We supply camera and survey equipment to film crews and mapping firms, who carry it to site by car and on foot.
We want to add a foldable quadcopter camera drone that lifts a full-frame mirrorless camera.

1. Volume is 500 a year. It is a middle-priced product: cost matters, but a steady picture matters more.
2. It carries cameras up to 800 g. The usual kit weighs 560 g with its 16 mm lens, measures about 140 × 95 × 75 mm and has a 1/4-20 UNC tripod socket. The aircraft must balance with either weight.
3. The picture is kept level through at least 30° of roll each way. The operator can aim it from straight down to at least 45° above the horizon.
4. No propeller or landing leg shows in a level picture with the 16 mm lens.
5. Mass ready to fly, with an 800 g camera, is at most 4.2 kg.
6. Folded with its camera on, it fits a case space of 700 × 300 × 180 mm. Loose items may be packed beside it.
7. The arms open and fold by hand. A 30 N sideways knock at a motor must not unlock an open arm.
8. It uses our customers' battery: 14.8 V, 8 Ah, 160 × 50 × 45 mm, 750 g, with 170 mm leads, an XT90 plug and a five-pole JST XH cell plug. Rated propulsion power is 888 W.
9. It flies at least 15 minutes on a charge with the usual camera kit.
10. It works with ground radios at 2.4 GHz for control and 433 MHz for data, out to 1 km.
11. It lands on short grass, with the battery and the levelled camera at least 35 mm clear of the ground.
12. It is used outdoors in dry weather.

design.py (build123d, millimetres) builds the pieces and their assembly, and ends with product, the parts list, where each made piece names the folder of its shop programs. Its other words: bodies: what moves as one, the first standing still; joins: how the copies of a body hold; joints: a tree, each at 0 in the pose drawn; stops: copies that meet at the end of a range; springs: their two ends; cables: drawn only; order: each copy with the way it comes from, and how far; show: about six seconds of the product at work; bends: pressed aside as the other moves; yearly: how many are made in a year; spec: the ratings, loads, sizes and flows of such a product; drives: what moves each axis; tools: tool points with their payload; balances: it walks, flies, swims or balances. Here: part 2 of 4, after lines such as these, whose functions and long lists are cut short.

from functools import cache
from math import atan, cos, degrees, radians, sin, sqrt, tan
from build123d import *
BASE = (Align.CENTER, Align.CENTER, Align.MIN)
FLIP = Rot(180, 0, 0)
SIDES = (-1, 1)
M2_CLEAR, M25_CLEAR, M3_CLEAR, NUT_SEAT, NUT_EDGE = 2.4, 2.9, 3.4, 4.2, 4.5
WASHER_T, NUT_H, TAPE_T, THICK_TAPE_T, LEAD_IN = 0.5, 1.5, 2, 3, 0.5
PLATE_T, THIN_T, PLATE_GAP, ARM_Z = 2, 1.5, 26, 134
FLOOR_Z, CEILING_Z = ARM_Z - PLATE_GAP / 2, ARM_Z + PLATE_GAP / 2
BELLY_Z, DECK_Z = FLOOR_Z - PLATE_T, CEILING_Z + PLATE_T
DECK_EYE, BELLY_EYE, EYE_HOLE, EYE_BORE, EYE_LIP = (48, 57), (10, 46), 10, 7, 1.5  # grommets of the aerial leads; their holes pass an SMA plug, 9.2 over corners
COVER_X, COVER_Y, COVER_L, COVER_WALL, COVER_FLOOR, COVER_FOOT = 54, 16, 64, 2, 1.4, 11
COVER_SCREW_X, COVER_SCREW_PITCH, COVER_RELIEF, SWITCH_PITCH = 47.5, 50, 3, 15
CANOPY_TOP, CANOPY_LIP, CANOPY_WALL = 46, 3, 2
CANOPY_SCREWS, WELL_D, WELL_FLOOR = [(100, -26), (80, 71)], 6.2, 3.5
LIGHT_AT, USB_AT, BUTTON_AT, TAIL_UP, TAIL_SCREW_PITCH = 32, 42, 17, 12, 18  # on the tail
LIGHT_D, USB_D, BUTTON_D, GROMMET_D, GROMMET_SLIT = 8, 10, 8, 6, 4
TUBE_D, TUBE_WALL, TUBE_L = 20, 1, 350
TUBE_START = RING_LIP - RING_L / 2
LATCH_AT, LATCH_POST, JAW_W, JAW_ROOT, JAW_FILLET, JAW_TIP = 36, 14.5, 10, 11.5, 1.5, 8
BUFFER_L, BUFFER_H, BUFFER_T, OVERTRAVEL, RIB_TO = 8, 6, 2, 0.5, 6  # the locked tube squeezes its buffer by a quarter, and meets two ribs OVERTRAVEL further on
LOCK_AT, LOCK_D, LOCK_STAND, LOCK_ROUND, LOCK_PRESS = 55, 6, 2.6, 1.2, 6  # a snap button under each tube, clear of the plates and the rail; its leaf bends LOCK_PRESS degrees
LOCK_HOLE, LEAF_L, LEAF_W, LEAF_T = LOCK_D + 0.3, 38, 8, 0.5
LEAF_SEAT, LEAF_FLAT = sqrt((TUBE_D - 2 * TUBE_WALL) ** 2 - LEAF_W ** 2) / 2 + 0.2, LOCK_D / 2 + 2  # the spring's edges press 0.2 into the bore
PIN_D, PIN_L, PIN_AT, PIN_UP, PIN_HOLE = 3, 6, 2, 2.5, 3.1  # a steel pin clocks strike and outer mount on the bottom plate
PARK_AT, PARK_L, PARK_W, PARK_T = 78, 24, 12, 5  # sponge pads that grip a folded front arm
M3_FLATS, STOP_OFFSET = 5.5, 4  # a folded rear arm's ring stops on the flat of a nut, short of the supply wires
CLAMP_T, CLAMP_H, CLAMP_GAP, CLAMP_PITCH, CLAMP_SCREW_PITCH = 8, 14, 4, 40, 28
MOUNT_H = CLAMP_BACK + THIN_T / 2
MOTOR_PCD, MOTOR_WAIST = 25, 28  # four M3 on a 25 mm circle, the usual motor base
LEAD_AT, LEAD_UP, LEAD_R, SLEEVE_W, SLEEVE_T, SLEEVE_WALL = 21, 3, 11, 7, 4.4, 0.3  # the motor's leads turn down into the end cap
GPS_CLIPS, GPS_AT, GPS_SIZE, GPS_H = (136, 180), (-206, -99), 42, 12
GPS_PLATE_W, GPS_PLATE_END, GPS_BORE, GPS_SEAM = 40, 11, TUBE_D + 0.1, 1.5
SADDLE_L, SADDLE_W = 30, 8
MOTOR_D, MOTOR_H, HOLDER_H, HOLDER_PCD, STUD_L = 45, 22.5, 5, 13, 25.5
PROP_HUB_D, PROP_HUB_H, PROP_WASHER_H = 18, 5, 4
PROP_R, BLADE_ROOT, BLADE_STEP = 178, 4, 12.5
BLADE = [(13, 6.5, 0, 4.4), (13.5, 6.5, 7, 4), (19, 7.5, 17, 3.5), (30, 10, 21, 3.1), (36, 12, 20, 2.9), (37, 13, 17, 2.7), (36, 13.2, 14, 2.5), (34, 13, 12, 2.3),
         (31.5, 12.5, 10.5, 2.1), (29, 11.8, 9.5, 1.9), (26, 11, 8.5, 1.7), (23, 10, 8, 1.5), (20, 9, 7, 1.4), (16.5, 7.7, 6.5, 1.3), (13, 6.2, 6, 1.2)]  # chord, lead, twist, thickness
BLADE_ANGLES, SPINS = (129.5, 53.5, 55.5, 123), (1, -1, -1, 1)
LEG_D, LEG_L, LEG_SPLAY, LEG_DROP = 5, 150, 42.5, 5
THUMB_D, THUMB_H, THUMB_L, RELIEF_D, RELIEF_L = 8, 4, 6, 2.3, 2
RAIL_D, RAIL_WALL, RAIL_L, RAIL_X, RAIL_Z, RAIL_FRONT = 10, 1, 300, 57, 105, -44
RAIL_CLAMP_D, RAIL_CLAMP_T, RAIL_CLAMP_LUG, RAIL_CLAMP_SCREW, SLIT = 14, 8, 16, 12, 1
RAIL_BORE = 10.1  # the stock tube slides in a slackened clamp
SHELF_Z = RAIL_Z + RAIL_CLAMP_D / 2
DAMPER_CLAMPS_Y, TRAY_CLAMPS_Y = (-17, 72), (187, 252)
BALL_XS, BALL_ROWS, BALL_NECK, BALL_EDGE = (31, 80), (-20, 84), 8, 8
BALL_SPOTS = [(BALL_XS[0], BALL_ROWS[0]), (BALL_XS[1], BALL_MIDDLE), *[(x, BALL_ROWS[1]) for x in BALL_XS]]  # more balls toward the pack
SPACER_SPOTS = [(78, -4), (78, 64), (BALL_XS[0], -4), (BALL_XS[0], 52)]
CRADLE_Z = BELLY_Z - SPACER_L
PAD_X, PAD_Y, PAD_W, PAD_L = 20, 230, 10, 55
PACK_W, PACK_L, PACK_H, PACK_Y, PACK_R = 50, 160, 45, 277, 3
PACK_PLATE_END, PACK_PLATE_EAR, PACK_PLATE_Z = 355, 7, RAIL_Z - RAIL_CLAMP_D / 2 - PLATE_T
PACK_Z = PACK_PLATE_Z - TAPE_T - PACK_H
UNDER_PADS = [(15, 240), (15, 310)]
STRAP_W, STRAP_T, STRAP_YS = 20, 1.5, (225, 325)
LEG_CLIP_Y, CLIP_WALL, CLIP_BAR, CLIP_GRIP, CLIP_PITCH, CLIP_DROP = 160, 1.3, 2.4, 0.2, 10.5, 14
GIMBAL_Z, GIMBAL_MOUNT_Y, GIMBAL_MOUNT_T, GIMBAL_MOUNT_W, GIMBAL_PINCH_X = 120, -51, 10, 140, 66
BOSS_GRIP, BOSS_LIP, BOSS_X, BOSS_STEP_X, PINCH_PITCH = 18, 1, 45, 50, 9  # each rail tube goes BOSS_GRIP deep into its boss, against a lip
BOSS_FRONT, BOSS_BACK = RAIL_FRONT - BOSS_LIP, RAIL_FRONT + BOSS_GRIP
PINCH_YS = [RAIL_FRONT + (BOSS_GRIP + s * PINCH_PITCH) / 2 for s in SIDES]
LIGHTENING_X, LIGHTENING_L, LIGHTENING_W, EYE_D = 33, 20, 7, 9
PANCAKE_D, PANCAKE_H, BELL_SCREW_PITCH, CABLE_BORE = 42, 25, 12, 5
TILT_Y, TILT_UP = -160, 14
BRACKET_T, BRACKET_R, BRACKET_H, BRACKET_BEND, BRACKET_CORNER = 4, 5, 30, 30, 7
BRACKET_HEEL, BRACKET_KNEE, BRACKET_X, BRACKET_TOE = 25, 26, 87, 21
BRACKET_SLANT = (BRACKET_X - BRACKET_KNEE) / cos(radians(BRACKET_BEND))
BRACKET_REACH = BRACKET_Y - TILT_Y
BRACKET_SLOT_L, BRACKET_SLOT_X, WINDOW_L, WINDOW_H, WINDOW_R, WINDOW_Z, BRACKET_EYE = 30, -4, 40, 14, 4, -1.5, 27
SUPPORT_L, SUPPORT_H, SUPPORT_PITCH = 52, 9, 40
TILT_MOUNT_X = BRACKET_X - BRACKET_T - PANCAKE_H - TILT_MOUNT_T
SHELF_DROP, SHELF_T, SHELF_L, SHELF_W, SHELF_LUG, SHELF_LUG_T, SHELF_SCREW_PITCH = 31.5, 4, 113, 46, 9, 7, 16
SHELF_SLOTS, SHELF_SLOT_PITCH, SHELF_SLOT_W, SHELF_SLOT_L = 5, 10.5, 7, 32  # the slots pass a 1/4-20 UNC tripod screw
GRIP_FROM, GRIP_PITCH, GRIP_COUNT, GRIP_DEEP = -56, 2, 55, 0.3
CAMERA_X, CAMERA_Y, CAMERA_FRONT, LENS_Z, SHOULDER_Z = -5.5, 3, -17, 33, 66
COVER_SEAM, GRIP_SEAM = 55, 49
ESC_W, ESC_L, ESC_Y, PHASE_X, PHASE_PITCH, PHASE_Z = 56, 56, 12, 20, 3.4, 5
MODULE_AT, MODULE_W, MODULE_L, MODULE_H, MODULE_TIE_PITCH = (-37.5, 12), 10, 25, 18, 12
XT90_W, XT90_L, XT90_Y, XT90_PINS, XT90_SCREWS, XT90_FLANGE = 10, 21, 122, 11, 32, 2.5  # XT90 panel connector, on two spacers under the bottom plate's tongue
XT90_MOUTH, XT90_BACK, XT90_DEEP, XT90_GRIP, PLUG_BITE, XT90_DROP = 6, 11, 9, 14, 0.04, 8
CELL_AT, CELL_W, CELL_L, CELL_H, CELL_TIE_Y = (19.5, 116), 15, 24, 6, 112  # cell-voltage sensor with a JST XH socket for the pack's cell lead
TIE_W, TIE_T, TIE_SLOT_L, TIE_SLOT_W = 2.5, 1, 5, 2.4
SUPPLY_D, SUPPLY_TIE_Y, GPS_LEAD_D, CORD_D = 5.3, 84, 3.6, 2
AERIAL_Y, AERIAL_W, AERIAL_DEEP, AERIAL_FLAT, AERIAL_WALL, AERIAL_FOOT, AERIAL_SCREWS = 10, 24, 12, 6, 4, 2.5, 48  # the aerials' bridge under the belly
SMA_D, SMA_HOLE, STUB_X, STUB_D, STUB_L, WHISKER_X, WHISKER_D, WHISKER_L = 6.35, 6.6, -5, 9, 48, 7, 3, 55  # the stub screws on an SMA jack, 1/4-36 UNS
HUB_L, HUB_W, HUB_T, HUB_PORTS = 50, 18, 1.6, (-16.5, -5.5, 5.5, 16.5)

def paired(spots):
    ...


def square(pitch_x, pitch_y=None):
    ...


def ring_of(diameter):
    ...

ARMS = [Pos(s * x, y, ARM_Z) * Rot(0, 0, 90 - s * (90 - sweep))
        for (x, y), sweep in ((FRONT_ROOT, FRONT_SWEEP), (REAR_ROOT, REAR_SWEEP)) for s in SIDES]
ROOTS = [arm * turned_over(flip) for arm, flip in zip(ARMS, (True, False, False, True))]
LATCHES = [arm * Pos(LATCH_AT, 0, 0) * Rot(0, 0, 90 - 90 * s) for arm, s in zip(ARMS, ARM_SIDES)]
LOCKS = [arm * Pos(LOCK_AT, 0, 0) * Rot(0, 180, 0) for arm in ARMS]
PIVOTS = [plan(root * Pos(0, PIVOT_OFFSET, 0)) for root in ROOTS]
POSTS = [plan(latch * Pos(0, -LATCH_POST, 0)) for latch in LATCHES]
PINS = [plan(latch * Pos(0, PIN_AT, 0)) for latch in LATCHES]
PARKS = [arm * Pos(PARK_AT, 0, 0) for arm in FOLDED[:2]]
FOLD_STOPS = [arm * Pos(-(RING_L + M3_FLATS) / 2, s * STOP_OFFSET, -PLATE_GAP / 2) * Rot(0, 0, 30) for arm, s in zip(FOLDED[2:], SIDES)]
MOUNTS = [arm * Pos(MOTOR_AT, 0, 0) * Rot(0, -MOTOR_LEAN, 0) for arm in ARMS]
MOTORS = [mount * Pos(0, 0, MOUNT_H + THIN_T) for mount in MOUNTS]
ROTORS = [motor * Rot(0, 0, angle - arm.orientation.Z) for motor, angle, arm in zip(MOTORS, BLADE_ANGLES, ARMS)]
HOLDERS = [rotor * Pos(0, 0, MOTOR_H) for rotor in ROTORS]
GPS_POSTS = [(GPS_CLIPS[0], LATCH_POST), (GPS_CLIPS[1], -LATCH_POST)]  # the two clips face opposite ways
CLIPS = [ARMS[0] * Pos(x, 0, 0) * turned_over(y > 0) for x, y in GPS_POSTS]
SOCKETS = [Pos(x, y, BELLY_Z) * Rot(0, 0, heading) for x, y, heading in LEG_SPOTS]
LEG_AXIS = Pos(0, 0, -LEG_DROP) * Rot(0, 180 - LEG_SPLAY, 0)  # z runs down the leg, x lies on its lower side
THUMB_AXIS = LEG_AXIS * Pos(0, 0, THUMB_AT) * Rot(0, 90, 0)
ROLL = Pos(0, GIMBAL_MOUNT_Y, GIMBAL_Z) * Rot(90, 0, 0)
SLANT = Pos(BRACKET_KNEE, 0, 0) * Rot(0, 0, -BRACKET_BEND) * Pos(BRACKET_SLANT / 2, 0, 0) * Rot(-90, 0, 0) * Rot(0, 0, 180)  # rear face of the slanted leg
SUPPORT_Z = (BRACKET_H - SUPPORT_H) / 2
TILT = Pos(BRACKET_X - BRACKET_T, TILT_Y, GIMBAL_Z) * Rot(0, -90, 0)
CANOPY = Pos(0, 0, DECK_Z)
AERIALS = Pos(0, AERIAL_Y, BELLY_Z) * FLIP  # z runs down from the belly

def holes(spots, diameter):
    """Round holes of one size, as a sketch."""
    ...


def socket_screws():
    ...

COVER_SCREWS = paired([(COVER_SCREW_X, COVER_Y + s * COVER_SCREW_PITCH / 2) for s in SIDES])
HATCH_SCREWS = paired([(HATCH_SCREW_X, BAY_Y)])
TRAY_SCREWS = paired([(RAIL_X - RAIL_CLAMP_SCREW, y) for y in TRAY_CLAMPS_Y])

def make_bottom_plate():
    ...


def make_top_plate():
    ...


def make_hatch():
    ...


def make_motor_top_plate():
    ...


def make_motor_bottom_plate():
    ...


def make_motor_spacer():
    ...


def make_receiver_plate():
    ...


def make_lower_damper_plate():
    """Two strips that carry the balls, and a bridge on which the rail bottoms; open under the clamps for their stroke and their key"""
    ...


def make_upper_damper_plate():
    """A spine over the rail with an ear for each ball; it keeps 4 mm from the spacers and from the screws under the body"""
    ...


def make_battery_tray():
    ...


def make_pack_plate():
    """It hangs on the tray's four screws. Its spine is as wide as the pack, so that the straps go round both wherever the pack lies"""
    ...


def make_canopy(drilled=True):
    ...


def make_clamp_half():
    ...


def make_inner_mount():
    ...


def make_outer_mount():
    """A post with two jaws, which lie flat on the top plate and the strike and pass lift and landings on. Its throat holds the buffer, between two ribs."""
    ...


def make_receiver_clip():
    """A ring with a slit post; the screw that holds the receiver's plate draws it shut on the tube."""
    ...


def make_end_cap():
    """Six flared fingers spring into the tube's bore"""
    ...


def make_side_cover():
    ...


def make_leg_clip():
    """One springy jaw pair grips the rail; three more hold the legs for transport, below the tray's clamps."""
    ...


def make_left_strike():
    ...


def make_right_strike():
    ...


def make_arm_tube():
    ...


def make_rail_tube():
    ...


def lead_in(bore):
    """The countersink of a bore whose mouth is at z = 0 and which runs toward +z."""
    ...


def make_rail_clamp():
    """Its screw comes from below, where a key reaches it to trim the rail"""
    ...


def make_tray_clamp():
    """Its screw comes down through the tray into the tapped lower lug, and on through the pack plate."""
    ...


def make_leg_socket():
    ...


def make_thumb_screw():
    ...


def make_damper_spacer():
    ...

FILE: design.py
def gimbal_mount_outline():
    with BuildSketch() as outline:
        with Locations((0, RAIL_Z - GIMBAL_Z)):
            RectangleRounded(GIMBAL_MOUNT_W, RAIL_CLAMP_D, 1)
        Circle(PANCAKE_D / 2 - 1)
        fillet(outline.vertices().filter_by(lambda v: abs(v.X) < PANCAKE_D / 2 and v.Y < 0), 4)
    return outline.sketch


def make_gimbal_mount():
    """The roll motor sits on z = 0; the beam lies behind it, and a long slit boss at each end clamps a rail tube."""
    drop, front, back = RAIL_Z - GIMBAL_Z, GIMBAL_MOUNT_Y - BOSS_FRONT, GIMBAL_MOUNT_Y - BOSS_BACK
    with BuildPart() as mount:
        with BuildSketch():
            add(gimbal_mount_outline())
            add(holes(paired([(RAIL_X, drop)]), RAIL_D - 2 * RAIL_WALL), mode=Mode.SUBTRACT)
            add(holes(ring_of(MOTOR_PCD), M3_CLEAR), mode=Mode.SUBTRACT)
            Circle(EYE_D / 2, mode=Mode.SUBTRACT)
            with Locations(*paired([(LIGHTENING_X, drop)])):
                SlotOverall(LIGHTENING_L, LIGHTENING_W, mode=Mode.SUBTRACT)
            with Locations(*paired([(RAIL_X + RAIL_D, drop)])):
                Rectangle(2 * RAIL_D, SLIT, mode=Mode.SUBTRACT)
        extrude(amount=back)
        with BuildSketch(Plane.XY.offset(-GIMBAL_MOUNT_T)):
            Rectangle(2 * BOSS_X, 2 * PANCAKE_D)
        extrude(amount=back, mode=Mode.SUBTRACT)
        with BuildSketch():  # the ends stand back from the leg sockets
            with Locations(*paired([(BOSS_STEP_X + RAIL_CLAMP_D, drop)])):
                Rectangle(2 * RAIL_CLAMP_D, 2 * RAIL_CLAMP_D)
        extrude(amount=front, mode=Mode.SUBTRACT)
        with Locations(*[(s * RAIL_X, drop, back) for s in SIDES]):
            Cylinder(RAIL_BORE / 2, BOSS_GRIP, align=BASE, mode=Mode.SUBTRACT)
            add(lead_in(RAIL_BORE), mode=Mode.SUBTRACT)
        with Locations(*[Pos(s * GIMBAL_PINCH_X, drop, GIMBAL_MOUNT_Y - y) * Rot(90, 0, 0) for s in SIDES for y in PINCH_YS]):
            Cylinder(M3_CLEAR / 2, RAIL_CLAMP_D, align=BASE, mode=Mode.SUBTRACT)
            Cylinder(1.5, RAIL_CLAMP_D, mode=Mode.SUBTRACT)
    return mount.part


def bracket_slots():
    """The bracket slides sideways on its motor to balance."""
    with BuildSketch() as slots:
        with Locations(*[(BRACKET_SLOT_X, s * BELL_SCREW_PITCH / 2) for s in SIDES]):
            SlotOverall(BRACKET_SLOT_L, M25_CLEAR)
        with Locations((BRACKET_SLOT_X, 0)):
            SlotOverall(BRACKET_SLOT_L, CABLE_BORE)
    return slots.sketch


def make_roll_bracket():
    slant_y, toe_y = -BRACKET_SLANT * sin(radians(BRACKET_BEND)), -BRACKET_REACH - BRACKET_TOE
    knee_in, elbow_in = BRACKET_T * tan(radians(BRACKET_BEND / 2)), BRACKET_T * tan(radians(45 - BRACKET_BEND / 2))
    outside = [(-BRACKET_HEEL, 0), (BRACKET_KNEE, 0), (BRACKET_X, slant_y), (BRACKET_X, toe_y)]
    inside = [(-BRACKET_HEEL, -BRACKET_T), (BRACKET_KNEE - knee_in, -BRACKET_T), (BRACKET_X - BRACKET_T, slant_y - elbow_in), (BRACKET_X - BRACKET_T, toe_y)]
    with BuildPart() as bracket:
        with BuildSketch():
            with BuildLine():
                FilletPolyline(*outside, radius=BRACKET_R + BRACKET_T)
                FilletPolyline(*inside, radius=BRACKET_R)
                Line(outside[0], inside[0])
                Line(outside[-1], inside[-1])
            make_face()
        extrude(amount=BRACKET_H / 2, both=True)
        fillet(bracket.edges().filter_by(Axis.Y).group_by(Axis.X)[0] + bracket.edges().filter_by(Axis.X).group_by(Axis.Y)[0], BRACKET_CORNER)
        with BuildSketch(Plane.XZ):
            add(bracket_slots())
        extrude(amount=BRACKET_T, mode=Mode.SUBTRACT)
        with BuildSketch(Plane(SLANT)):
            with Locations((0, WINDOW_Z)):
                RectangleRounded(WINDOW_L, WINDOW_H, WINDOW_R)
            add(holes([(s * SUPPORT_PITCH / 2, SUPPORT_Z) for s in SIDES], 2.5))
        extrude(amount=-BRACKET_T, mode=Mode.SUBTRACT)
        with BuildSketch(Plane.YZ.offset(BRACKET_X)):
            with Locations((-BRACKET_REACH, 0)):
                add(holes(ring_of(MOTOR_PCD), M3_CLEAR))
                Circle(EYE_D / 2)
            with Locations((-BRACKET_REACH + BRACKET_EYE, 0)):
                Circle(EYE_D / 2)
        extrude(amount=-BRACKET_T, mode=Mode.SUBTRACT)
    return bracket.part


def shelf_outline():
    root, tip, half = TILT_MOUNT_X, TILT_MOUNT_X - SHELF_L, SHELF_W / 2
    edge = [(root, half - 9), (root - 12, half), (tip + 18, half - 2), (tip, half - 12)]
    with BuildSketch() as outline:
        Polygon(*edge, *[(x, -y) for x, y in edge[::-1]], align=None)
        fillet(outline.vertices().filter_by(lambda v: v.X < root), 4)
    return outline.sketch


def shelf_windows():
    with BuildSketch() as ends:
        Polygon((12, -16), (28, -8), (28, 8), (12, 16), align=None)
        Polygon((-54, -8), (-44, -14), (-44, 14), (-54, 8), align=None)
        fillet(ends.vertices(), 2.5)
    with BuildSketch() as windows:
        with Locations(*[(CAMERA_X + (k - 3) * SHELF_SLOT_PITCH, 0) for k in range(SHELF_SLOTS)]):
            RectangleRounded(SHELF_SLOT_W, SHELF_SLOT_L, 2.5)
        add(ends.sketch)
    return windows.sketch


def make_camera_plate():
    with BuildPart() as shelf:
        extrude(shelf_outline(), amount=-SHELF_LUG_T)
        with Locations((TILT_MOUNT_X - SHELF_LUG, 0, -SHELF_T)):
            Box(SHELF_L, SHELF_W, SHELF_T, align=(Align.MAX, Align.CENTER, Align.MAX), mode=Mode.SUBTRACT)
        extrude(shelf_windows(), amount=-SHELF_T, mode=Mode.SUBTRACT)
        with Locations(*[Pos(GRIP_FROM + k * GRIP_PITCH, 0, GRIP_DEEP) * Rot(0, 45, 0) for k in range(GRIP_COUNT)]):
            Box(GRIP_DEEP * 8 ** 0.5, SHELF_W, GRIP_DEEP * 8 ** 0.5, mode=Mode.SUBTRACT)  # serrations grip the camera's base
        with Locations(*[Pos(TILT_MOUNT_X, s * SHELF_SCREW_PITCH / 2, -SHELF_LUG_T / 2) * Rot(0, -90, 0) for s in SIDES]):
            Cylinder(1.5, 6, align=BASE, mode=Mode.SUBTRACT)
            Cylinder(1.25, 7.2, align=BASE, mode=Mode.SUBTRACT)
    return shelf.part


def make_i2c_hub():
    with BuildPart() as board:
        with BuildSketch():
            RectangleRounded(HUB_L, HUB_W, 1.5)
        extrude(amount=HUB_T)
    return board.part


# ---------------------------------------------------------------- bought: fasteners
def make_cap_screw(d, length):
    """ISO 4762."""
    head, key = {2: (3.8, 1.5), 2.5: (4.5, 2), 3: (5.5, 2.5)}[d]
    with BuildPart() as screw:
        Cylinder(head / 2, d, align=BASE)
        chamfer(screw.edges().sort_by(Axis.Z)[-1], d / 10)
        with Locations(FLIP):
            Cylinder(d / 2, length, align=BASE)
        chamfer(screw.edges().sort_by(Axis.Z)[0], d / 10)
        with BuildSketch(Plane.XY.offset(d)):
            RegularPolygon(key / 2, 6, major_radius=False)
        extrude(amount=-d / 2, mode=Mode.SUBTRACT)
    return screw.part


def make_button_screw(length, d=3):
    """ISO 7380."""
    head, high, key = {2.5: (4.7, 1.4, 1.5), 3: (5.7, 1.65, 2)}[d]
    with BuildPart() as screw:
        with BuildSketch(Plane.XZ):
            with BuildLine():
                Polyline((0.65 * key, high), (0, high), (0, -length), (d / 2 - 0.3, -length), (d / 2, 0.3 - length), (d / 2, 0), (head / 2, 0), (head / 2, 0.25))
                RadiusArc((0.65 * key, high), (head / 2, 0.25), d)
            make_face()
        revolve()
        with BuildSketch(Plane.XY.offset(high)):
            RegularPolygon(key / 2, 6, major_radius=False)
        extrude(amount=-2 * high / 3, mode=Mode.SUBTRACT)
    return screw.part


def turned(*profile):
    """A round part from its half section of (radius, height) corners."""
    with BuildPart() as part:
        with BuildSketch(Plane.XZ):
            Polygon(*profile, align=None)
        revolve()
    return part.part


def sleeve(bore, outside, height, start=0):
    return turned((bore / 2, start), (outside / 2, start), (outside / 2, start + height), (bore / 2, start + height))


def make_nut(d, flats, height, collar=0):
    with BuildPart() as nut:
        with BuildSketch():
            RegularPolygon(flats / 2, 6, major_radius=False)
        extrude(amount=height)
        add(turned((0, 0), (flats / 2, 0), (flats * 0.7, height / 3), (flats * 0.7, height * 2 / 3), (flats / 2, height), (0, height)), mode=Mode.INTERSECT)
        if collar:
            Cylinder(flats * 0.47, collar, align=BASE)
        Cylinder(d / 2, 4 * height, mode=Mode.SUBTRACT)
    return nut.part


def make_press_nut():
    return turned((1.5, -1.4), (NUT_SEAT / 2, -1.4), (NUT_SEAT / 2, 0), (2.8, 0), (2.8, NUT_H), (1.5, NUT_H))


def make_spring_pin():
    """ISO 8752, drawn closed as it sits in its hole."""
    with BuildPart() as pin:
        add(turned((0.9, 0), (PIN_D / 2 - 0.2, 0), (PIN_D / 2, 0.5), (PIN_D / 2, PIN_L - 0.5), (PIN_D / 2 - 0.2, PIN_L), (0.9, PIN_L)))
        Box(0.3, PIN_D, 2 * PIN_L, align=(Align.CENTER, Align.MIN, Align.CENTER), mode=Mode.SUBTRACT)
    return pin.part


def make_snap_spring():
    """A V of spring strip inside the tube, whose axis is x; the edges of both legs bear on the bore"""
    z = LEAF_SEAT - LEAF_T / 2
    with BuildPart() as leaf:
        with BuildSketch(Plane.XZ):
            with BuildLine():
                FilletPolyline((LEAF_FLAT, z), (-LEAF_FLAT, z), (LEAF_FLAT - LEAF_L, 2.4), (LEAF_FLAT - LEAF_L, -2.4), (-LEAF_FLAT, -z), (LEAF_FLAT, -z), radius=1.8)
            trace(line_width=LEAF_T)
        extrude(amount=LEAF_W / 2, both=True)
    return leaf.part


def make_snap_button():
    """It stands on the spring's upper leg, out through the tube's wall"""
    with BuildPart() as button:
        with Locations((0, 0, LEAF_SEAT)):
            Cylinder(LOCK_D / 2, TUBE_D / 2 + LOCK_STAND - LEAF_SEAT, align=BASE)
        fillet(button.edges().filter_by(GeomType.CIRCLE).sort_by(Axis.Z)[-1], LOCK_ROUND)
    return button.part


def make_camera_screw():
    with BuildPart() as screw:
        Cylinder(10, 4, align=BASE)
        with PolarLocations(10.3, 16):
            Cylinder(1, 4, align=BASE, mode=Mode.SUBTRACT)
        with Locations(FLIP):
            Cylinder(6.35 / 2, SHELF_T + 4.5, align=BASE)  # 1/4-20 UNC
    return screw.part


# ---------------------------------------------------------------- bought: motors, their insides
def stator_core(bore, outside, height, start, teeth):
    with BuildPart() as core:
        with BuildSketch(Plane.XY.offset(start)):
            Circle(outside / 2)
            Circle(outside / 2 - 1, mode=Mode.SUBTRACT)
            with PolarLocations(outside / 2, teeth, 180 / teeth):
                Rectangle(4, 1.4, mode=Mode.SUBTRACT)
            with PolarLocations(outside / 4 + 2, teeth):
                Rectangle(outside / 2 - 5, 1.6)
            Circle(bore / 2 + 3.5)
            Circle(bore / 2, mode=Mode.SUBTRACT)
        extrude(amount=height)
    return core.part


def stator_coils(inner, outer, height, start, teeth, width):
    with BuildPart() as coils:
        for k in range(teeth):
            with BuildSketch(Plane.YZ.rotated((0, 0, k * 360 / teeth)).offset(inner)):
                with Locations((0, start + height / 2)):
                    RectangleRounded(width, height + 3.6, 1.4)
                    Rectangle(1.6, height, mode=Mode.SUBTRACT)
            extrude(amount=outer - inner)
        add(sleeve(2 * inner - 1, 2 * inner + 1, 1, start - 1.3))  # the links from coil to coil
    return coils.part


def magnet_ring(outside, air, height, start, poles):
    with BuildPart() as ring:
        with BuildSketch(Plane.XY.offset(start)):
            Circle(outside / 2)
            Circle(air / 2, mode=Mode.SUBTRACT)
            with PolarLocations(air / 2, poles):
                Rectangle(2.4, 1.2, mode=Mode.SUBTRACT)  # gaps between the magnets
        extrude(amount=height)
    return ring.part


def make_motor_base():
    with BuildPart() as base:
        add(turned((4.5, 0), (18.5, 0), (21, 3.2), (MOTOR_D / 2, 4.2), (MOTOR_D / 2, 6.5), (20.5, 6.5), (19.5, 4.5), (7, 4.5), (7, 8.5), (6, 8.5), (6, 17),
                   (4.5, 17), (4.5, 13), (3.7, 13), (3.7, 5.5), (4.5, 5.5)))
        with PolarLocations(15, 4):
            with Locations(Rot(0, 0, 90)):
                Box(9, 5, 10, mode=Mode.SUBTRACT)  # cooling windows
        with PolarLocations(21.5, 8, 22.5):
            Cylinder(3, 6, mode=Mode.SUBTRACT)
        with Locations((20, 0, 0)):
            Box(8, 8, 9, mode=Mode.SUBTRACT)  # the three leads leave here
        with Locations(*ring_of(MOTOR_PCD)):
            Cylinder(1.5, 10, mode=Mode.SUBTRACT)
    return base.part


def make_motor_bell():
    with BuildPart() as bell:
        add(turned((2, 18), (9, 18), (10, 20), (20, 19.5), (20.5, 17), (MOTOR_D / 2, 17), (MOTOR_D / 2, 21.5), (21, MOTOR_H + 0.5), (18, 21.5), (10, MOTOR_H), (2, MOTOR_H)))
        with BuildSketch(Plane.XY.offset(17)) as windows:
            Circle(19)
            Circle(11, mode=Mode.SUBTRACT)
            with PolarLocations(15, 6):
                Rectangle(12, 3.5, mode=Mode.SUBTRACT)
            fillet(windows.vertices(), 1.5)
        extrude(amount=8, mode=Mode.SUBTRACT)
        with PolarLocations(21, 6, 30):
            with Locations(Pos(0, 0, 30) * Rot(0, 90, 0)):
                Cylinder(10, 8, mode=Mode.SUBTRACT)  # the rim dips between the spokes
        with Locations(*[(x, y, MOTOR_H) for x, y in ring_of(HOLDER_PCD)]):
            Cylinder(1.25, 12, mode=Mode.SUBTRACT)
    return bell.part


def make_motor_shaft():
    return turned((0, -0.5), (2, -0.5), (2, 0.8), (1.6, 0.8), (1.6, 1.45), (2, 1.45), (2, 17.05), (2.8, 17.05), (2.8, 18), (2, 18), (2, MOTOR_H + 2), (0, MOTOR_H + 2))


def make_circlip():
    with BuildPart() as clip:
        add(sleeve(3.2, 7, 0.6, 0.85))
        with Locations((2.5, 0, 1)):
            Box(4, 2.6, 2, mode=Mode.SUBTRACT)
    return clip.part


def make_pancake_base():
    with BuildPart() as base:
        add(turned((7, 0), (20, 0), (PANCAKE_D / 2, 1), (PANCAKE_D / 2, 7.3), (19.8, 7.3), (19.8, 5), (8, 5), (8, 19), (7, 19), (7, 14), (6, 14), (6, 6), (7, 6)))
        with Locations(*ring_of(MOTOR_PCD)):
            Cylinder(1.5, 10, mode=Mode.SUBTRACT)
        with Locations((0, PANCAKE_D / 2, 3.5)):
            Box(5, 3, 3, mode=Mode.SUBTRACT)  # lead socket
    return base.part


def make_pancake_bell():
    with BuildPart() as bell:
        add(turned((CABLE_BORE / 2, 0.2), (4.5, 0.2), (4.5, 0.95), (3.5, 0.95), (3.5, 19.05), (4.5, 19.05), (4.5, 20), (19.5, 20.5), (19.5, 19.5), (PANCAKE_D / 2, 19.5),
                   (PANCAKE_D / 2, 22), (19, 23.5), (12, 23.5), (12, PANCAKE_H), (CABLE_BORE / 2, PANCAKE_H)))
        with Locations(*[(x, y, PANCAKE_H) for x, y in square(BELL_SCREW_PITCH)]):
            Cylinder(1.25, 10.4, mode=Mode.SUBTRACT)
    return bell.part


def make_propeller_holder():
    with BuildPart() as holder:
        add(turned((0, 2.2), (2.02, 2.2), (2.02, 0), (9.5, 0), (9.5, HOLDER_H), (3, HOLDER_H), (3, HOLDER_H + STUD_L - 0.6), (2.4, HOLDER_H + STUD_L), (0, HOLDER_H + STUD_L)))
        with Locations(*[(x, y, HOLDER_H) for x, y in ring_of(HOLDER_PCD)]):
            CounterBoreHole(M25_CLEAR / 2, 2.4, 3, HOLDER_H)
    return holder.part


def make_propeller(spin):
    """spin 1 turns anticlockwise, seen from above."""
    with BuildPart() as blade:
        for k, (chord, lead, twist, thick) in enumerate(BLADE):
            radius = BLADE_ROOT + k * BLADE_STEP
            with BuildSketch(Plane.YZ.offset(radius)):
                with BuildLine(Pos(0, PROP_HUB_H / 2) * Rot(0, 0, spin * twist)):
                    nose, tail = (spin * lead, 0), (spin * (lead - chord), 0)
                    camber = chord * 0.03 * min(radius / 40, 1) if radius > 10 else 0
                    for face in SIDES:
                        Spline(nose, *[(spin * (lead - chord * u), camber * 4 * u * (1 - u) + face * thick * t) for u, t in ((0.08, 0.3), (0.3, 0.5), (0.7, 0.36))], tail)
                make_face()
        loft()
        with BuildSketch() as tip:
            Polygon((0, -60), (PROP_R, -6), (PROP_R, 6), (0, 60), align=None)
            fillet(tip.vertices().group_by(Axis.X)[-1], 5)
        extrude(amount=30, both=True, mode=Mode.INTERSECT)
    with BuildPart() as propeller:
        Cylinder(PROP_HUB_D / 2, PROP_HUB_H, align=BASE)
        with PolarLocations(0, 2):
            add(blade.part)
        Cylinder(3.05, 3 * PROP_HUB_H, mode=Mode.SUBTRACT)
    return propeller.part


# ---------------------------------------------------------------- bought: rubber and tape
def make_damper_ball():
    top, neck = SHELF_Z - CRADLE_Z, BALL_NECK / 2
    with BuildPart() as ball:
        with BuildSketch(Plane.XZ):
            with BuildLine():
                Polyline((5.5, 0), (neck, 0), (neck, -PLATE_T), (5.3, -PLATE_T), (4.5, -PLATE_T - 1.5), (2.5, -PLATE_T - 1.5), (2.5, 2))
                ThreePointArc((2.5, 2), (5.5, top / 2), (2.5, top - 2))
                Polyline((2.5, top - 2), (2.5, top + PLATE_T + 1.5), (4.5, top + PLATE_T + 1.5), (5.3, top + PLATE_T), (neck, top + PLATE_T), (neck, top), (5.5, top))
                ThreePointArc((5.5, top), (8, top / 2), (5.5, 0))
            make_face()
        revolve()
    return ball.part


def make_leg():
    return turned((0, 0), (2.1, 0), (LEG_D / 2, 0.4), (LEG_D / 2, LEG_L - 0.4), (2.1, LEG_L), (0, LEG_L))


def make_foot():
    """z = 0 is the end of the leg; the rubber is stretched 0.4 over it."""
    with BuildPart() as foot:
        with BuildSketch(Plane.XZ):
            with BuildLine():
                Polyline((0, 2.8), (0, 0), (LEG_D / 2 - 0.2, 0), (LEG_D / 2 - 0.2, -15), (4.6, -15), (4.6, -12.5), (4.2, -12), (5, -2.2))
                RadiusArc((0, 2.8), (5, -2.2), 5)
            make_face()
        revolve()
    return foot.part


def pad(width, length, height, corner=1):
    with BuildPart() as block:
        with BuildSketch():
            RectangleRounded(width, length, corner)
        extrude(amount=height)
    return block.part


def make_saddle_tape():
    """Squeezed between the receiver plate and the tube, it keeps the compass from turning"""
    with BuildPart() as tape:
        with Locations((0, 0, PLATE_GAP / 2)):
            Box(SADDLE_L, SADDLE_W, 2 * TAPE_T, align=(Align.CENTER, Align.CENTER, Align.MAX))
        Cylinder(TUBE_D / 2, SADDLE_L, rotation=(0, 90, 0), mode=Mode.SUBTRACT)
    return tape.part


def make_cable_bush(length):
    """Lines each cable eye of the gimbal, squeezed 0.5 in it"""
    hole = EYE_D / 2
    return turned((hole - 1, -1), (hole + 1.2, -1), (hole + 1.2, 0), (hole + 0.25, 0), (hole + 0.25, length - 1), (hole - 0.3, length - 0.2), (hole - 1.3, length - 0.2), (hole - 1.3, -0.5))


def make_cable_tie(width, height, round_top=False):
    """Draws something of this width and height down on a plate; z = 0 is the plate's face"""
    with BuildSketch() as inside:
        with Locations((0, -PLATE_T)):
            Rectangle(width, height + PLATE_T, align=(Align.CENTER, Align.MIN))
        if round_top:
            fillet(inside.vertices().group_by(Axis.Y)[-1], width / 2 - 0.2)
    with BuildPart() as tie:
        add(band_round(inside.sketch, TIE_T, TIE_W))
        with Locations((0, 0, height + TIE_T / 2)):
            Box(4.5, 4.5, 3, align=BASE)
    return tie.part


def band_round(inside, thickness, width):
    with BuildPart() as band:
        with BuildSketch(Plane.XZ):
            add(inside)
            offset(amount=thickness)
            add(inside, mode=Mode.SUBTRACT)
        extrude(amount=width / 2, both=True)
    return band.part


def make_battery_strap():
    """Drawn tight round the pack and its plate; z = 0 is the pack's underside"""
    with BuildSketch() as inside:
        Rectangle(PACK_W, PACK_H + TAPE_T + PLATE_T, align=(Align.CENTER, Align.MIN))
        fillet(inside.vertices().group_by(Axis.Y)[0], PACK_R)
    return band_round(inside.sketch, STRAP_T, STRAP_W)


def make_plate_grommet(length, width):
    """Lines a hole or slot of this size in a plate, whose underside is z = 0"""
    lips = [(z, EYE_LIP, 2 * EYE_LIP, Mode.ADD) for z in (-EYE_LIP, PLATE_T)]
    with BuildPart() as grommet:
        for z, height, grow, mode in [(0, PLATE_T, 0, Mode.ADD), *lips, (-EYE_LIP, PLATE_T + 2 * EYE_LIP, EYE_BORE - EYE_HOLE, Mode.SUBTRACT)]:
            with BuildSketch(Plane.XY.offset(z)):
                if length > width:
                    SlotOverall(length + grow, width + grow)
                else:
                    Circle((width + grow) / 2)
            extrude(amount=height, mode=mode)
    return grommet.part


def make_motor_sleeve():
    """Shrunk over the three leads where they lie in the open; z = 0 is the motor's seat."""
    with BuildPart() as cover:
        with BuildSketch(Plane.YZ.offset(LEAD_AT)):
            with Locations((0, LEAD_UP - 2 * LEAD_R)):
                SlotOverall(SLEEVE_W, SLEEVE_T)
                SlotOverall(SLEEVE_W - 2 * SLEEVE_WALL, SLEEVE_T - 2 * SLEEVE_WALL, mode=Mode.SUBTRACT)
        revolve(axis=Axis((LEAD_AT, 0, LEAD_UP - LEAD_R), (0, -1, 0)), revolution_arc=170)
    return cover.part


def make_grommet():
    return turned((2, 1.5), (4.2, 1.5), (4.5, 0), (GROMMET_D / 2, 0), (GROMMET_D / 2, -CANOPY_WALL), (4.2, -CANOPY_WALL), (3.6, -CANOPY_WALL - 1.2), (2, -CANOPY_WALL - 1.2))


# ---------------------------------------------------------------- bought: electronics
def unit(width, length, height, corner, sockets=(), raised=(), edge=0.8):
    """A cased module. sockets and raised: (x, y, z, size x, size y, size z) of its recesses and of what stands out."""
    with BuildPart() as case:
        add(pad(width, length, height, corner))
        if edge:
            fillet(case.edges().group_by(Axis.Z)[-1], edge)
        for boxes, mode in ((raised, Mode.ADD), (sockets, Mode.SUBTRACT)):
            for *centre, dx, dy, dz in boxes:
                with Locations(tuple(centre)):
                    Box(dx, dy, dz, mode=mode)
    return case.part


def make_speed_controller():
    with BuildPart() as controller:
        add(unit(ESC_W, ESC_L, 9, 3, [(0, ESC_L / 2, 5, 10, 3, 3)], [(k * 6, 0, 9.5, 2, ESC_L - 8, 1) for k in range(-4, 5)]))
        with Locations(*[Pos(s * PHASE_X + k * PHASE_PITCH, 0, PHASE_Z) * Rot(90, 0, 0) for s in SIDES for k in (-1, 0, 1)]):
            Cylinder(1.5, ESC_L + 4)  # bullet sockets of the twelve phases
    return controller.part


def make_power_module():
    return unit(MODULE_W, MODULE_L, MODULE_H, 2, [(MODULE_W / 2, 0, 14.5, 4, 8, 4)], edge=0)


def make_gimbal_controller():
    chips = [(0, 0, 2.1, 10, 10, 1), *[(x, y, 2.1, 6, 5, 1) for x in (-15, -7, 7, 15) for y in (12,)], (-14, -8, 3.6, 6, 6, 4), (14, -8, 3.6, 6, 6, 4)]
    plugs = [(x, y, 3.6, 8, 6, 4) for x in (-15, -5, 5, 15) for y in (-22, 22)]
    return unit(50, 50, 1.6, 3, [(x, y * 25 / 22, 3.6, 6.4, 6, 2.6) for x, y, *_ in plugs], chips + plugs, edge=0)


def make_autopilot():
    ports = [(x, y, 16, 9, 4, 6) for x in (-16, 0, 16) for y in (-24, -12, 0, 12)]
    return unit(50, 82, 16, 8, [*ports, (0, 41, 8, 38, 8, 8)], edge=2)


def make_control_receiver():
    return unit(27, 46, 14, 2, [(0, 23, 8, 22, 6, 8)])


def make_data_radio():
    with BuildPart() as radio:
        add(unit(26, 52, 12, 3, [(0, 26, 6, 9, 6, 4)]))
        with Locations(Pos(0, -26, 6) * Rot(90, 0, 0)):
            Cylinder(4, 9, align=BASE)  # SMA plug of the aerial's lead
    return radio.part


def make_aerial_jack():
    """Right-angle SMA bulkhead jack; z = 0 bears on the panel."""
    with BuildPart() as jack:
        with Locations(FLIP):
            Box(8, 8, 8, align=BASE)
        Cylinder(SMA_D / 2, AERIAL_FOOT + 7, align=BASE)
    return jack.part


def make_stub_aerial():
    return turned((SMA_D / 2, 0), (STUB_D / 2, 0), (STUB_D / 2, 10), (3.5, 14), (3, STUB_L - 1), (2, STUB_L), (0, STUB_L), (0, 5.5), (SMA_D / 2, 5.5))


def make_satellite_receiver():
    with BuildPart() as receiver:
        add(unit(GPS_SIZE, GPS_SIZE, GPS_H, 7, raised=[(GPS_SIZE / 2, 6, 4.5, 4, 6, 5)], edge=4.5))  # a boot holds its lead
        with BuildSketch(Plane.XY.offset(GPS_SEAM)):  # seam between base and lid
            Rectangle(2 * GPS_SIZE, 2 * GPS_SIZE)
            RectangleRounded(GPS_SIZE - 0.8, GPS_SIZE - 0.8, 6.6, mode=Mode.SUBTRACT)
        extrude(amount=0.4, mode=Mode.SUBTRACT)
    return receiver.part


def make_camera_sensor():
    return unit(25, 15, 8, 1, [(12.5, 0, 4, 4, 7, 3.5)], edge=0.5)


def make_battery_pack():
    with BuildPart() as pack:
        Box(PACK_W, PACK_L, PACK_H, align=BASE)
        fillet(pack.edges(), PACK_R)
    return pack.part

def make_battery_socket():
    """XT90 with a panel flange, its mouth downward; z = 0 is the face that bears on the spacers."""
    with BuildPart() as socket:
        with Locations((0, 0, -XT90_MOUTH)):
            add(pad(XT90_W, XT90_L, XT90_MOUTH + XT90_BACK))
        with Locations((0, 0, -XT90_FLANGE)):
            add(pad(XT90_W + 6, XT90_SCREWS + 7, XT90_FLANGE, 4))
        with Locations((0, 0, -XT90_MOUTH)):
            add(pad(XT90_W - 2, XT90_L - 2, XT90_DEEP), mode=Mode.SUBTRACT)
        with Locations(*[(0, s * XT90_SCREWS / 2) for s in SIDES]):
            Cylinder(M3_CLEAR / 2, 2 * XT90_FLANGE, mode=Mode.SUBTRACT)
    return socket.part


def make_battery_plug():
    """XT90; z = 0 is the socket's mouth."""
    with BuildPart() as plug:
        add(pad(XT90_W - 2 + PLUG_BITE, XT90_L - 2 + PLUG_BITE, XT90_DEEP - 0.5))
        with Locations(FLIP):
            add(pad(XT90_W, XT90_L, XT90_GRIP))
    return plug.part


def make_cell_sensor():
    """The pack's cell lead plugs straight into its five-pole JST XH socket."""
    return unit(CELL_W, CELL_L, CELL_H, 0.5, [(0, CELL_L / 2, CELL_H / 2, CELL_W - 2, 10, CELL_H - 2)], edge=0)


def make_cell_plug():
    return unit(CELL_W, 4, CELL_H, 0.5, raised=[(0, -4, CELL_H / 2, CELL_W - 2 + PLUG_BITE, 5, CELL_H - 2 + PLUG_BITE)], edge=0)


def make_gimbal_switch():
    """z = 0 is the inner face of the cover."""
    with BuildPart() as switch:
        with Locations(FLIP):
            Box(19.5, 6, 1.5, align=BASE)
            Box(11, 6, 6, align=BASE)
        with Locations((1.5, 0, 0)):
            Box(3, 3, 5, align=BASE)
        with Locations(*[(s * SWITCH_PITCH / 2, 0) for s in SIDES]):
            Cylinder(1, 4, mode=Mode.SUBTRACT)
    return switch.part


def tail_module(nose):
    """A small module with two ears. z = 0 is the inner face of the canopy."""
    with BuildPart() as module:
        with BuildSketch():
            SlotCenterToCenter(TAIL_SCREW_PITCH, 7)
            Circle(nose / 2 + 1)
        extrude(amount=-2)
        with Locations(FLIP):
            Box(10, 7, 8, align=BASE)
        Cylinder(nose / 2 - 0.1, CANOPY_WALL + 0.5, align=BASE)
        with Locations(*[(s * TAIL_SCREW_PITCH / 2, 0) for s in SIDES]):
            Cylinder(M2_CLEAR / 2, 6, mode=Mode.SUBTRACT)
    return module.part


def make_usb_socket():
    with BuildPart() as socket:
        add(tail_module(USB_D))
        with Locations((0, 0, CANOPY_WALL)):
            Box(7.5, 2.5, 10, mode=Mode.SUBTRACT)  # micro-B
    return socket.part


def make_safety_button():
    return turned((0, 3), (3, 3), (3, 1.5), (5, 1.2), (5, 0), (BUTTON_D / 2, 0), (BUTTON_D / 2, -8), (3, -8), (3, -11), (0, -11))


# ---------------------------------------------------------------- bought: the camera; z = 0 is its base, the tripod socket at the origin
LENS = Pos(0, CAMERA_FRONT, LENS_Z) * Rot(90, 0, 0)
SENSOR, SHOE = Pos(37, -5, SHOULDER_Z), Pos(0, 5, 88)


def bayonet():
    return turned((0, -2), (24, -2), (24, 0), (23, 0), (23, 6), (0, 6))


def shoe_foot():
    return turned((0, -3), (7, -3), (5, 0), (0, 0))


def make_camera_body():
    with BuildPart() as grip:
        with BuildSketch():
            with Locations((-61.5, -11)):
                RectangleRounded(37, 52, 13)
        extrude(amount=59)
        fillet(grip.edges().group_by(Axis.Z)[0], 4)
        fillet(grip.edges().group_by(Axis.Z)[-1], 6)
        with BuildSketch(Plane.XY.offset(GRIP_SEAM)):  # where the grip's rubber ends
            with Locations((-61.5, -11)):
                Rectangle(40, 56)
                RectangleRounded(36.2, 51.2, 12.6, mode=Mode.SUBTRACT)
        extrude(amount=0.5, mode=Mode.SUBTRACT)
        with BuildSketch(Plane.XZ.offset(37)):  # window of the remote control's sensor
            with Locations((-57, 17)):
                RectangleRounded(4, 8, 1.5)
        extrude(amount=-1, mode=Mode.SUBTRACT)
    with BuildPart() as body:
        with BuildSketch():
            with Locations((-16.5, 1)):
                RectangleRounded(126.9, 36, 5)
        extrude(amount=SHOULDER_Z)
        fillet(body.edges().group_by(Axis.Z)[-1], 1.5)
        with BuildSketch(Plane.XY.offset(COVER_SEAM)):  # seam of the top cover
            with Locations((-16.5, 1)):
                Rectangle(130, 40)
                RectangleRounded(126.1, 35.2, 4.6, mode=Mode.SUBTRACT)
        extrude(amount=0.5, mode=Mode.SUBTRACT)
        add(grip.part)
        with BuildSketch(Plane.XY.offset(SHOULDER_Z - 2)):  # viewfinder hump
            with Locations((0, -1)):
                Rectangle(50, 44)
        with BuildSketch(Plane.XY.offset(SHOULDER_Z + 7)):
            with Locations((0, -1)):
                Rectangle(47, 44)
        with BuildSketch(Plane.XY.offset(88)):
            with Locations((0, 4)):
                Rectangle(31, 34)
        loft(ruled=True)
        with BuildSketch(Plane.XZ.offset(-20)):  # eyecup
            with Locations((0, 76)):
                RectangleRounded(38, 23, 7)
        extrude(amount=-9)
        with Locations((-11, 20, 30)):
            Box(76, 5, 52)  # screen
        for x, y, z, d, h in ((-37, 3, SHOULDER_Z, 19, 6), (-69, 6, SHOULDER_Z, 17, 4), (-55, -7, SHOULDER_Z, 13, 4), (-62, -26, 58, 16, 4)):
            with BuildSketch(Plane.XY.offset(z)):  # mode, exposure, shutter and front dials
                with Locations((x, y)):
                    Circle(d / 2)
                    with PolarLocations(d / 2, 14):
                        Rectangle(1, 1, mode=Mode.SUBTRACT)
            extrude(amount=h)
        for x, y, d, h in ((-55, -7, 8, 5.5), (-69, -9, 5, 1.5)):  # shutter release and custom button
            with Locations((x, y, SHOULDER_Z)):
                Cylinder(d / 2, h, align=BASE)
        with BuildSketch(Plane.XZ.offset(0.75)):  # strap eyes
            with Locations((-82, 55), (49, 55)):
                Circle(3.5)
                Circle(1.7, mode=Mode.SUBTRACT)
        extrude(amount=2.5)
        with Locations(Pos(-37, CAMERA_FRONT, 61) * Rot(90, 0, 0)):
            Cylinder(1.5, 1, mode=Mode.SUBTRACT)  # focusing lamp
        with Locations(LENS):
            Cylinder(31.5, 3, align=BASE)
            add(bayonet(), mode=Mode.SUBTRACT)
        with Locations(SHOE):
            add(shoe_foot(), mode=Mode.SUBTRACT)
        Cylinder(6.35 / 2, 12, mode=Mode.SUBTRACT)  # 1/4-20 UNC tripod socket
    return body.part


def make_hot_shoe():
    with BuildPart() as shoe:
        Box(21, 20, 2.5, align=BASE)
        add(shoe_foot())
        with Locations((0, 2.5, 0.8)):
            Box(13, 20, 2.5, align=BASE, mode=Mode.SUBTRACT)
    return shoe.part


def make_lens():
    with BuildPart() as lens:
        add(turned((0, 6), (30, 6), (31, 7), (31, 14), (30.3, 14.3), (30.3, 15), (31, 15.3), (31, 24), (29, 27), (26.5, 28.5), (24.5, 28.5), (24.5, 26), (20, 26), (19, 25),
                   (13, 25), (12, 25.8), (10.5, 25.8), (6, 23.4), (6, 23), (7, 23), (7, 21), (0, 21)))
        with BuildSketch(Plane.XY.offset(16.5)):  # ribs of the focusing ring
            with PolarLocations(31, 60):
                Rectangle(0.8, 1.4)
        extrude(amount=6.5, mode=Mode.SUBTRACT)
        add(bayonet())
    return lens.part


def make_lens_glass():
    with BuildPart() as glass:
        with BuildSketch(Plane.XZ):
            with BuildLine():
                Polyline((0, 24.5), (0, 21), (7, 21), (7, 23), (5.9, 23))
                RadiusArc((0, 24.5), (5.9, 23), 14)
            make_face()
        revolve()
    return glass.part


# ---------------------------------------------------------------- where the copies stand
CLAMPS = [mount * Pos(s * CLAMP_PITCH / 2, 0, -s * THIN_T / 2) for mount in MOUNTS for s in SIDES]
RAIL_CLAMPS, TRAY_CLAMPS = [[Pos(s * RAIL_X, y, RAIL_Z) * Rot(0, 0, 90 - 90 * s) * Rot(90, 0, 0) for s in SIDES for y in ys] for ys in (DAMPER_CLAMPS_Y, TRAY_CLAMPS_Y)]
OVER_CLAMP = Pos(-RAIL_CLAMP_SCREW, RAIL_CLAMP_D / 2 + PLATE_T, 0) * Rot(-90, 0, 0)
UNDER_CLAMP = Pos(-RAIL_CLAMP_SCREW, -RAIL_CLAMP_D / 2, 0) * Rot(90, 0, 0)
COVERS = [Pos(s * COVER_X, COVER_Y, FLOOR_Z) * Rot(0, 0, 90 - 90 * s) for s in SIDES]
SWITCH = COVERS[1] * Pos(-COVER_WALL, 0, PLATE_GAP / 2) * Location(Plane.YZ)
PANCAKES = [ROLL, TILT]
PANCAKE_BELLS = [ROLL, TILT * Rot(0, 0, TILT_UP)]
GPS_DECK = PLATE_GAP / 2 + THIN_T
GPS = Pos(*GPS_AT, ARM_Z + GPS_DECK + TAPE_T)
HATCH_Z = DECK_Z + PLATE_T
ESC = Pos(0, ESC_Y, FLOOR_Z + THICK_TAPE_T)
POWER_MODULE = Pos(*MODULE_AT, FLOOR_Z + TAPE_T)
XT90 = Pos(0, XT90_Y, BELLY_Z - XT90_DROP)
CELL_SENSOR = Pos(*CELL_AT, BELLY_Z - TAPE_T) * Rot(0, 180, 0)
GIMBAL_BOARD = Pos(0, 3, DECK_Z - TAPE_T) * Rot(0, 180, 0)
AUTOPILOT = Pos(0, -6, HATCH_Z + TAPE_T)
RC_RECEIVER, DATA_RADIO = [Pos(x, y, DECK_Z + TAPE_T) * Rot(0, 0, 180) for x, y in ((57, 8), (-57, 18))]  # their aerial ends face aft
AERIAL_JACK = AERIALS * Pos(STUB_X, 0, AERIAL_DEEP)
HUB = CANOPY * Pos(0, 30, CANOPY_TOP - CANOPY_WALL - TAPE_T) * Rot(0, 180, 0)
PACK = Pos(0, PACK_Y, PACK_Z)
PINCHES = [Pos(s * GIMBAL_PINCH_X, y, RAIL_Z - RAIL_CLAMP_D / 2 - WASHER_T) for s in SIDES for y in PINCH_YS]
FUSE = Pos(36, 28, FLOOR_Z + TAPE_T)
NUT_LEVEL = Pos(0, 0, HOLDER_H + PROP_HUB_H + PROP_WASHER_H)
UNDER = Pos(0, 0, -TAPE_T)
INSIDE = Pos(0, 0, -CANOPY_WALL)

if __name__ == "__main__":
    m3 = {length: make_cap_screw(3, length) for length in (6, 8, 14, 16, 18, 25, 35, 40)}
    m25 = {length: make_cap_screw(2.5, length) for length in (6, 8)}
    m2x6, button, short_button, small_button = make_cap_screw(2, 6), make_button_screw(8), make_button_screw(6), make_button_screw(6, 2.5)
    washer, small_washer, press_nut = sleeve(3.2, 7, WASHER_T), sleeve(2.7, 6, WASHER_T), make_press_nut()
    lock_nut, m2_nut, propeller_nut = make_nut(3, M3_FLATS, 2.4, 4), make_nut(2, 4, 1.6), make_nut(6, 10, 5.2)
    arm_tube, inner_mount, outer_mount, end_cap, clamp_half = make_arm_tube(), make_inner_mount(), make_outer_mount(), make_end_cap(), make_clamp_half()
    snap_spring, snap_button, motor_sleeve = make_snap_spring(), make_snap_button(), make_motor_sleeve()
    receiver_clip, parking_pad, buffer = make_receiver_clip(), pad(PARK_L, PARK_W, PARK_T), pad(BUFFER_L, BUFFER_H, BUFFER_T)
    left_strike, right_strike, spring_pin = make_left_strike(), make_right_strike(), make_spring_pin()
    strap, eye, socket_spacer, aerial_tube = make_battery_strap(), make_plate_grommet(EYE_HOLE, EYE_HOLE), sleeve(3.2, 6, XT90_DROP), sleeve(1.6, WHISKER_D, WHISKER_L)
    module_tie, lead_tie = make_cable_tie(MODULE_W, TAPE_T + MODULE_H), make_cable_tie(GPS_LEAD_D, GPS_LEAD_D, round_top=True)
    top_plate, bottom_plate, motor_spacer = make_motor_top_plate(), make_motor_bottom_plate(), make_motor_spacer()
    base, bell, shaft, circlip, bearing = make_motor_base(), make_motor_bell(), make_motor_shaft(), make_circlip(), sleeve(4.04, 9, 4)
    core, coils, magnets = stator_core(12, 40, 8, 8.5, 18), stator_coils(11.5, 18.5, 8, 8.5, 18, 3.8), magnet_ring(MOTOR_D, 40.5, 10, 7, 24)
    pancake_base, pancake_bell, pancake_bearing = make_pancake_base(), make_pancake_bell(), sleeve(7.04, 14, 5)
    pancake_core, pancake_coils, pancake_magnets = stator_core(16, 36, 8, 9.5, 12), stator_coils(12.2, 16.4, 8, 9.5, 12, 5.5), magnet_ring(PANCAKE_D, 36.6, 11.8, 7.7, 14)
    holder, anticlockwise, clockwise = make_propeller_holder(), make_propeller(1), make_propeller(-1)
    propeller_washer = turned((3.05, 0), (8.5, 0), (8.5, 1.2), (5.5, PROP_WASHER_H), (3.05, PROP_WASHER_H))
    socket, leg, foot, thumb_screw, cover = make_leg_socket(), make_leg(), make_foot(), make_thumb_screw(), make_side_cover()
    rail_tube, rail_clamp, tray_clamp, spacer, ball = make_rail_tube(), make_rail_clamp(), make_tray_clamp(), make_damper_spacer(), make_damper_ball()
    lower_damper, upper_damper, bush = make_lower_damper_plate(), make_upper_damper_plate(), make_cable_bush(BRACKET_T)
    tape, small_tape, hook_strip = pad(24, 34, TAPE_T), pad(8, 14, TAPE_T), pad(PAD_W, PAD_L, TAPE_T, 0.5)
    lie = [Pos(0, 0, PLATE_T) * Rot(0, 180, 0), Location()]  # the same damper plates serve both sides, turned over
    assembly = Compound(children=[
        Pos(0, 0, BELLY_Z) * make_bottom_plate(),  # Bottom plate-1
        Pos(0, 0, CEILING_Z) * make_top_plate(),  # Top plate-1
        Pos(0, 0, DECK_Z) * make_hatch(),  # Hatch-1
        CANOPY * make_canopy(),  # Canopy-1
        *[Pos(*spot, DECK_Z + WELL_FLOOR) * m3[8] for spot in paired(CANOPY_SCREWS)],  # Canopy screw
        *[Pos(*spot, BELLY_Z) * FLIP * press_nut for spot in POSTS],  # Press nut
        *[Pos(*spot, DECK_Z) * press_nut for spot in PIVOTS],  # Press nut
        *[Pos(*spot, CEILING_Z) * FLIP * press_nut for spot in paired(CANOPY_SCREWS) + HATCH_SCREWS],  # Press nut
        *[mount * Pos(*spot, -MOUNT_H - THIN_T) * FLIP * press_nut for mount in MOUNTS for spot in square(CLAMP_PITCH, CLAMP_SCREW_PITCH)],  # Press nut
        *[place * cover for place in COVERS],  # Side cover
        *[Pos(*spot, BELLY_Z) * FLIP * button for spot in COVER_SCREWS],  # Cover screw
        *[Pos(*spot, FLOOR_Z + COVER_FLOOR) * lock_nut for spot in COVER_SCREWS],  # Lock nut
        *[place * Pos(0, 0, -PLATE_T) * FLIP * button for place in FOLD_STOPS],  # Stop screw
        *[place * lock_nut for place in FOLD_STOPS],  # Stop nut
        *[Pos(*spot, BELLY_Z) * FLIP * m3[35] for spot in PIVOTS],  # Pivot screw
        *[Pos(*spot, z) * washer for z in (FLOOR_Z, CEILING_Z - WASHER_T) for spot in PIVOTS],  # Pivot washer
        *[Pos(*spot, FLOOR_Z + PIN_UP - PIN_L) * spring_pin for spot in PINS],  # Spring pin
        *[place * Pos(0, 0, -PLATE_GAP / 2) * right_strike for place in LATCHES[::2]],  # Right strike
        *[place * Pos(0, 0, -PLATE_GAP / 2) * left_strike for place in LATCHES[1::2]],  # Left strike
        *[place * outer_mount for place in LATCHES],  # Outer mount
        *[place * Pos(0, -JAW_ROOT, 0) * Rot(-90, 0, 0) * buffer for place in LATCHES],  # Buffer
        *[Pos(*spot, DECK_Z) * m3[35] for spot in POSTS],  # Post screw
        *[arm * Pos(TUBE_START, 0, 0) * arm_tube for arm in ARMS],  # Arm tube
        *[place * inner_mount for place in ROOTS],  # Inner mount
        *[place * snap_spring for place in LOCKS],  # Snap spring
        *[place * snap_button for place in LOCKS],  # Snap button
        *[place * side * Pos(0, 0, -PLATE_GAP / 2) * parking_pad for side in (Location(), FLIP) for place in PARKS],  # Parking pad
        *[arm * Pos(TUBE_START + TUBE_L, 0, 0) * Rot(0, -90, 0) * end_cap for arm in ARMS],  # End cap
        *[place * Rot(0, turn, 0) * clamp_half for place in CLAMPS for turn in (0, 180)],  # Clamp half
        *[mount * Pos(s * CLAMP_PITCH / 2, 0, s * (MOUNT_H - THIN_T / 2) - THIN_T / 2) * motor_spacer for mount in MOUNTS for s in SIDES],  # Motor spacer
        *[mount * Pos(0, 0, MOUNT_H) * top_plate for mount in MOUNTS],  # Motor top plate
        *[mount * Pos(0, 0, -MOUNT_H - THIN_T) * bottom_plate for mount in MOUNTS],  # Motor bottom plate
        *[motor * Pos(*spot) * m3[40] for motor in MOTORS for spot in square(CLAMP_PITCH, CLAMP_SCREW_PITCH)],  # Clamp screw
        *[motor * Pos(*spot, -THIN_T) * FLIP * m3[6] for motor in MOTORS for spot in ring_of(MOTOR_PCD)],  # Motor screw
        *[motor * base for motor in MOTORS],  # Motor base
        *[motor * motor_sleeve for motor in MOTORS],  # Motor sleeve
        *[motor * core for motor in MOTORS],  # Motor stator
        *[motor * coils for motor in MOTORS],  # Motor windings
        *[motor * Pos(0, 0, z) * bearing for motor in MOTORS for z in (1.5, 13)],  # Motor bearing
        *[rotor * bell for rotor in ROTORS],  # Motor bell
        *[rotor * magnets for rotor in ROTORS],  # Motor magnet ring
        *[rotor * shaft for rotor in ROTORS],  # Motor shaft
        *[rotor * circlip for rotor in ROTORS],  # Motor circlip
        *[place * holder for place, spin in zip(HOLDERS, SPINS) if spin > 0],  # Right-hand holder
        *[place * holder for place, spin in zip(HOLDERS, SPINS) if spin < 0],  # Left-hand holder
        *[place * Pos(*spot, HOLDER_H - 3) * m25[6] for place in HOLDERS for spot in ring_of(HOLDER_PCD)],  # Holder screw
        *[place * Pos(0, 0, HOLDER_H) * anticlockwise for place, spin in zip(HOLDERS, SPINS) if spin > 0],  # Anticlockwise propeller
        *[place * Pos(0, 0, HOLDER_H) * clockwise for place, spin in zip(HOLDERS, SPINS) if spin < 0],  # Clockwise propeller
        *[place * Pos(0, 0, HOLDER_H + PROP_HUB_H) * propeller_washer for place in HOLDERS],  # Propeller washer
        *[place * NUT_LEVEL * propeller_nut for place, spin in zip(HOLDERS, SPINS) if spin > 0],  # Right-hand nut
        *[place * NUT_LEVEL * propeller_nut for place, spin in zip(HOLDERS, SPINS) if spin < 0],  # Left-hand nut
        *[place * receiver_clip for place in CLIPS],  # Receiver clip
        ARMS[0] * Pos(sum(GPS_CLIPS) / 2, 0, 0) * make_saddle_tape(),  # Saddle tape-1
        ARMS[0] * Pos(0, 0, PLATE_GAP / 2) * make_receiver_plate(),  # Receiver plate-1
        *[ARMS[0] * Pos(*spot, GPS_DECK) * m3[35] for spot in GPS_POSTS],  # Post screw
        *[ARMS[0] * Pos(*spot, -PLATE_GAP / 2) * FLIP * lock_nut for spot in GPS_POSTS],  # Lock nut
        GPS * make_satellite_receiver(),  # Satellite receiver-1
        *[place * socket for place in SOCKETS],  # Leg socket
        *[Pos(*spot, FLOOR_Z) * short_button for spot in socket_screws()],  # Socket screw
        *[place * LEG_AXIS * leg for place in SOCKETS],  # Leg
        *[place * LEG_AXIS * Pos(0, 0, LEG_L) * foot for place in SOCKETS],  # Foot
        *[place * THUMB_AXIS * Pos(0, 0, LEG_D / 2 + THUMB_L) * thumb_screw for place in SOCKETS],  # Thumb screw
        *[Pos(*spot, HATCH_Z) * thumb_screw for spot in HATCH_SCREWS],  # Thumb screw
        *[Pos(*spot, CRADLE_Z) * spacer for spot in paired(SPACER_SPOTS)],  # Damper spacer
        *[Pos(*spot, FLOOR_Z) * button for spot in paired(SPACER_SPOTS)],  # Upper spacer screw
        *[Pos(*spot, CRADLE_Z - PLATE_T) * FLIP * m3[8] for spot in paired(SPACER_SPOTS)],  # Lower spacer screw
        *[Pos(0, 0, CRADLE_Z - PLATE_T) * way * lower_damper for way in lie],  # Lower damper plate
        *[Pos(0, 0, SHELF_Z) * way * upper_damper for way in lie],  # Upper damper plate
        *[Pos(*spot, CRADLE_Z) * ball for spot in paired(BALL_SPOTS)],  # Damper ball
        *[place * rail_clamp for place in RAIL_CLAMPS],  # Rail clamp
        *[place * UNDER_CLAMP * m3[18] for place in RAIL_CLAMPS],  # Rail screw
        *[place * OVER_CLAMP * press_nut for place in RAIL_CLAMPS],  # Press nut
        *[place * tray_clamp for place in TRAY_CLAMPS],  # Tray clamp
        *[place * OVER_CLAMP * m3[25] for place in TRAY_CLAMPS],  # Tray screw
        *[Pos(s * RAIL_X, RAIL_FRONT, RAIL_Z) * Rot(0, 0, 90) * rail_tube for s in SIDES],  # Rail tube
        Pos(0, 0, SHELF_Z) * make_battery_tray(),  # Battery tray-1
        *[Pos(s * PAD_X, PAD_Y, SHELF_Z + PLATE_T) * hook_strip for s in SIDES],  # Hook strip
        Pos(0, 0, PACK_PLATE_Z) * make_pack_plate(),  # Pack plate-1
        *[Pos(*spot, PACK_PLATE_Z) * FLIP * lock_nut for spot in TRAY_SCREWS],  # Lock nut
        *[Pos(*spot, PACK_PLATE_Z - TAPE_T) * hook_strip for spot in paired(UNDER_PADS)],  # Hook strip
        PACK * make_battery_pack(),  # Battery pack-1
        *[Pos(0, y, PACK_Z) * strap for y in STRAP_YS],  # Battery strap
        Pos(RAIL_X, LEG_CLIP_Y, RAIL_Z) * Rot(90, 0, 0) * make_leg_clip(),  # Leg clip-1
        ROLL * make_gimbal_mount(),  # Gimbal mount-1
        ROLL * Pos(0, 0, -GIMBAL_MOUNT_T) * make_cable_bush(GIMBAL_MOUNT_T),  # Long bush-1
        *[TILT * Pos(0, y, -BRACKET_T) * bush for y in (0, BRACKET_EYE)],  # Cable bush
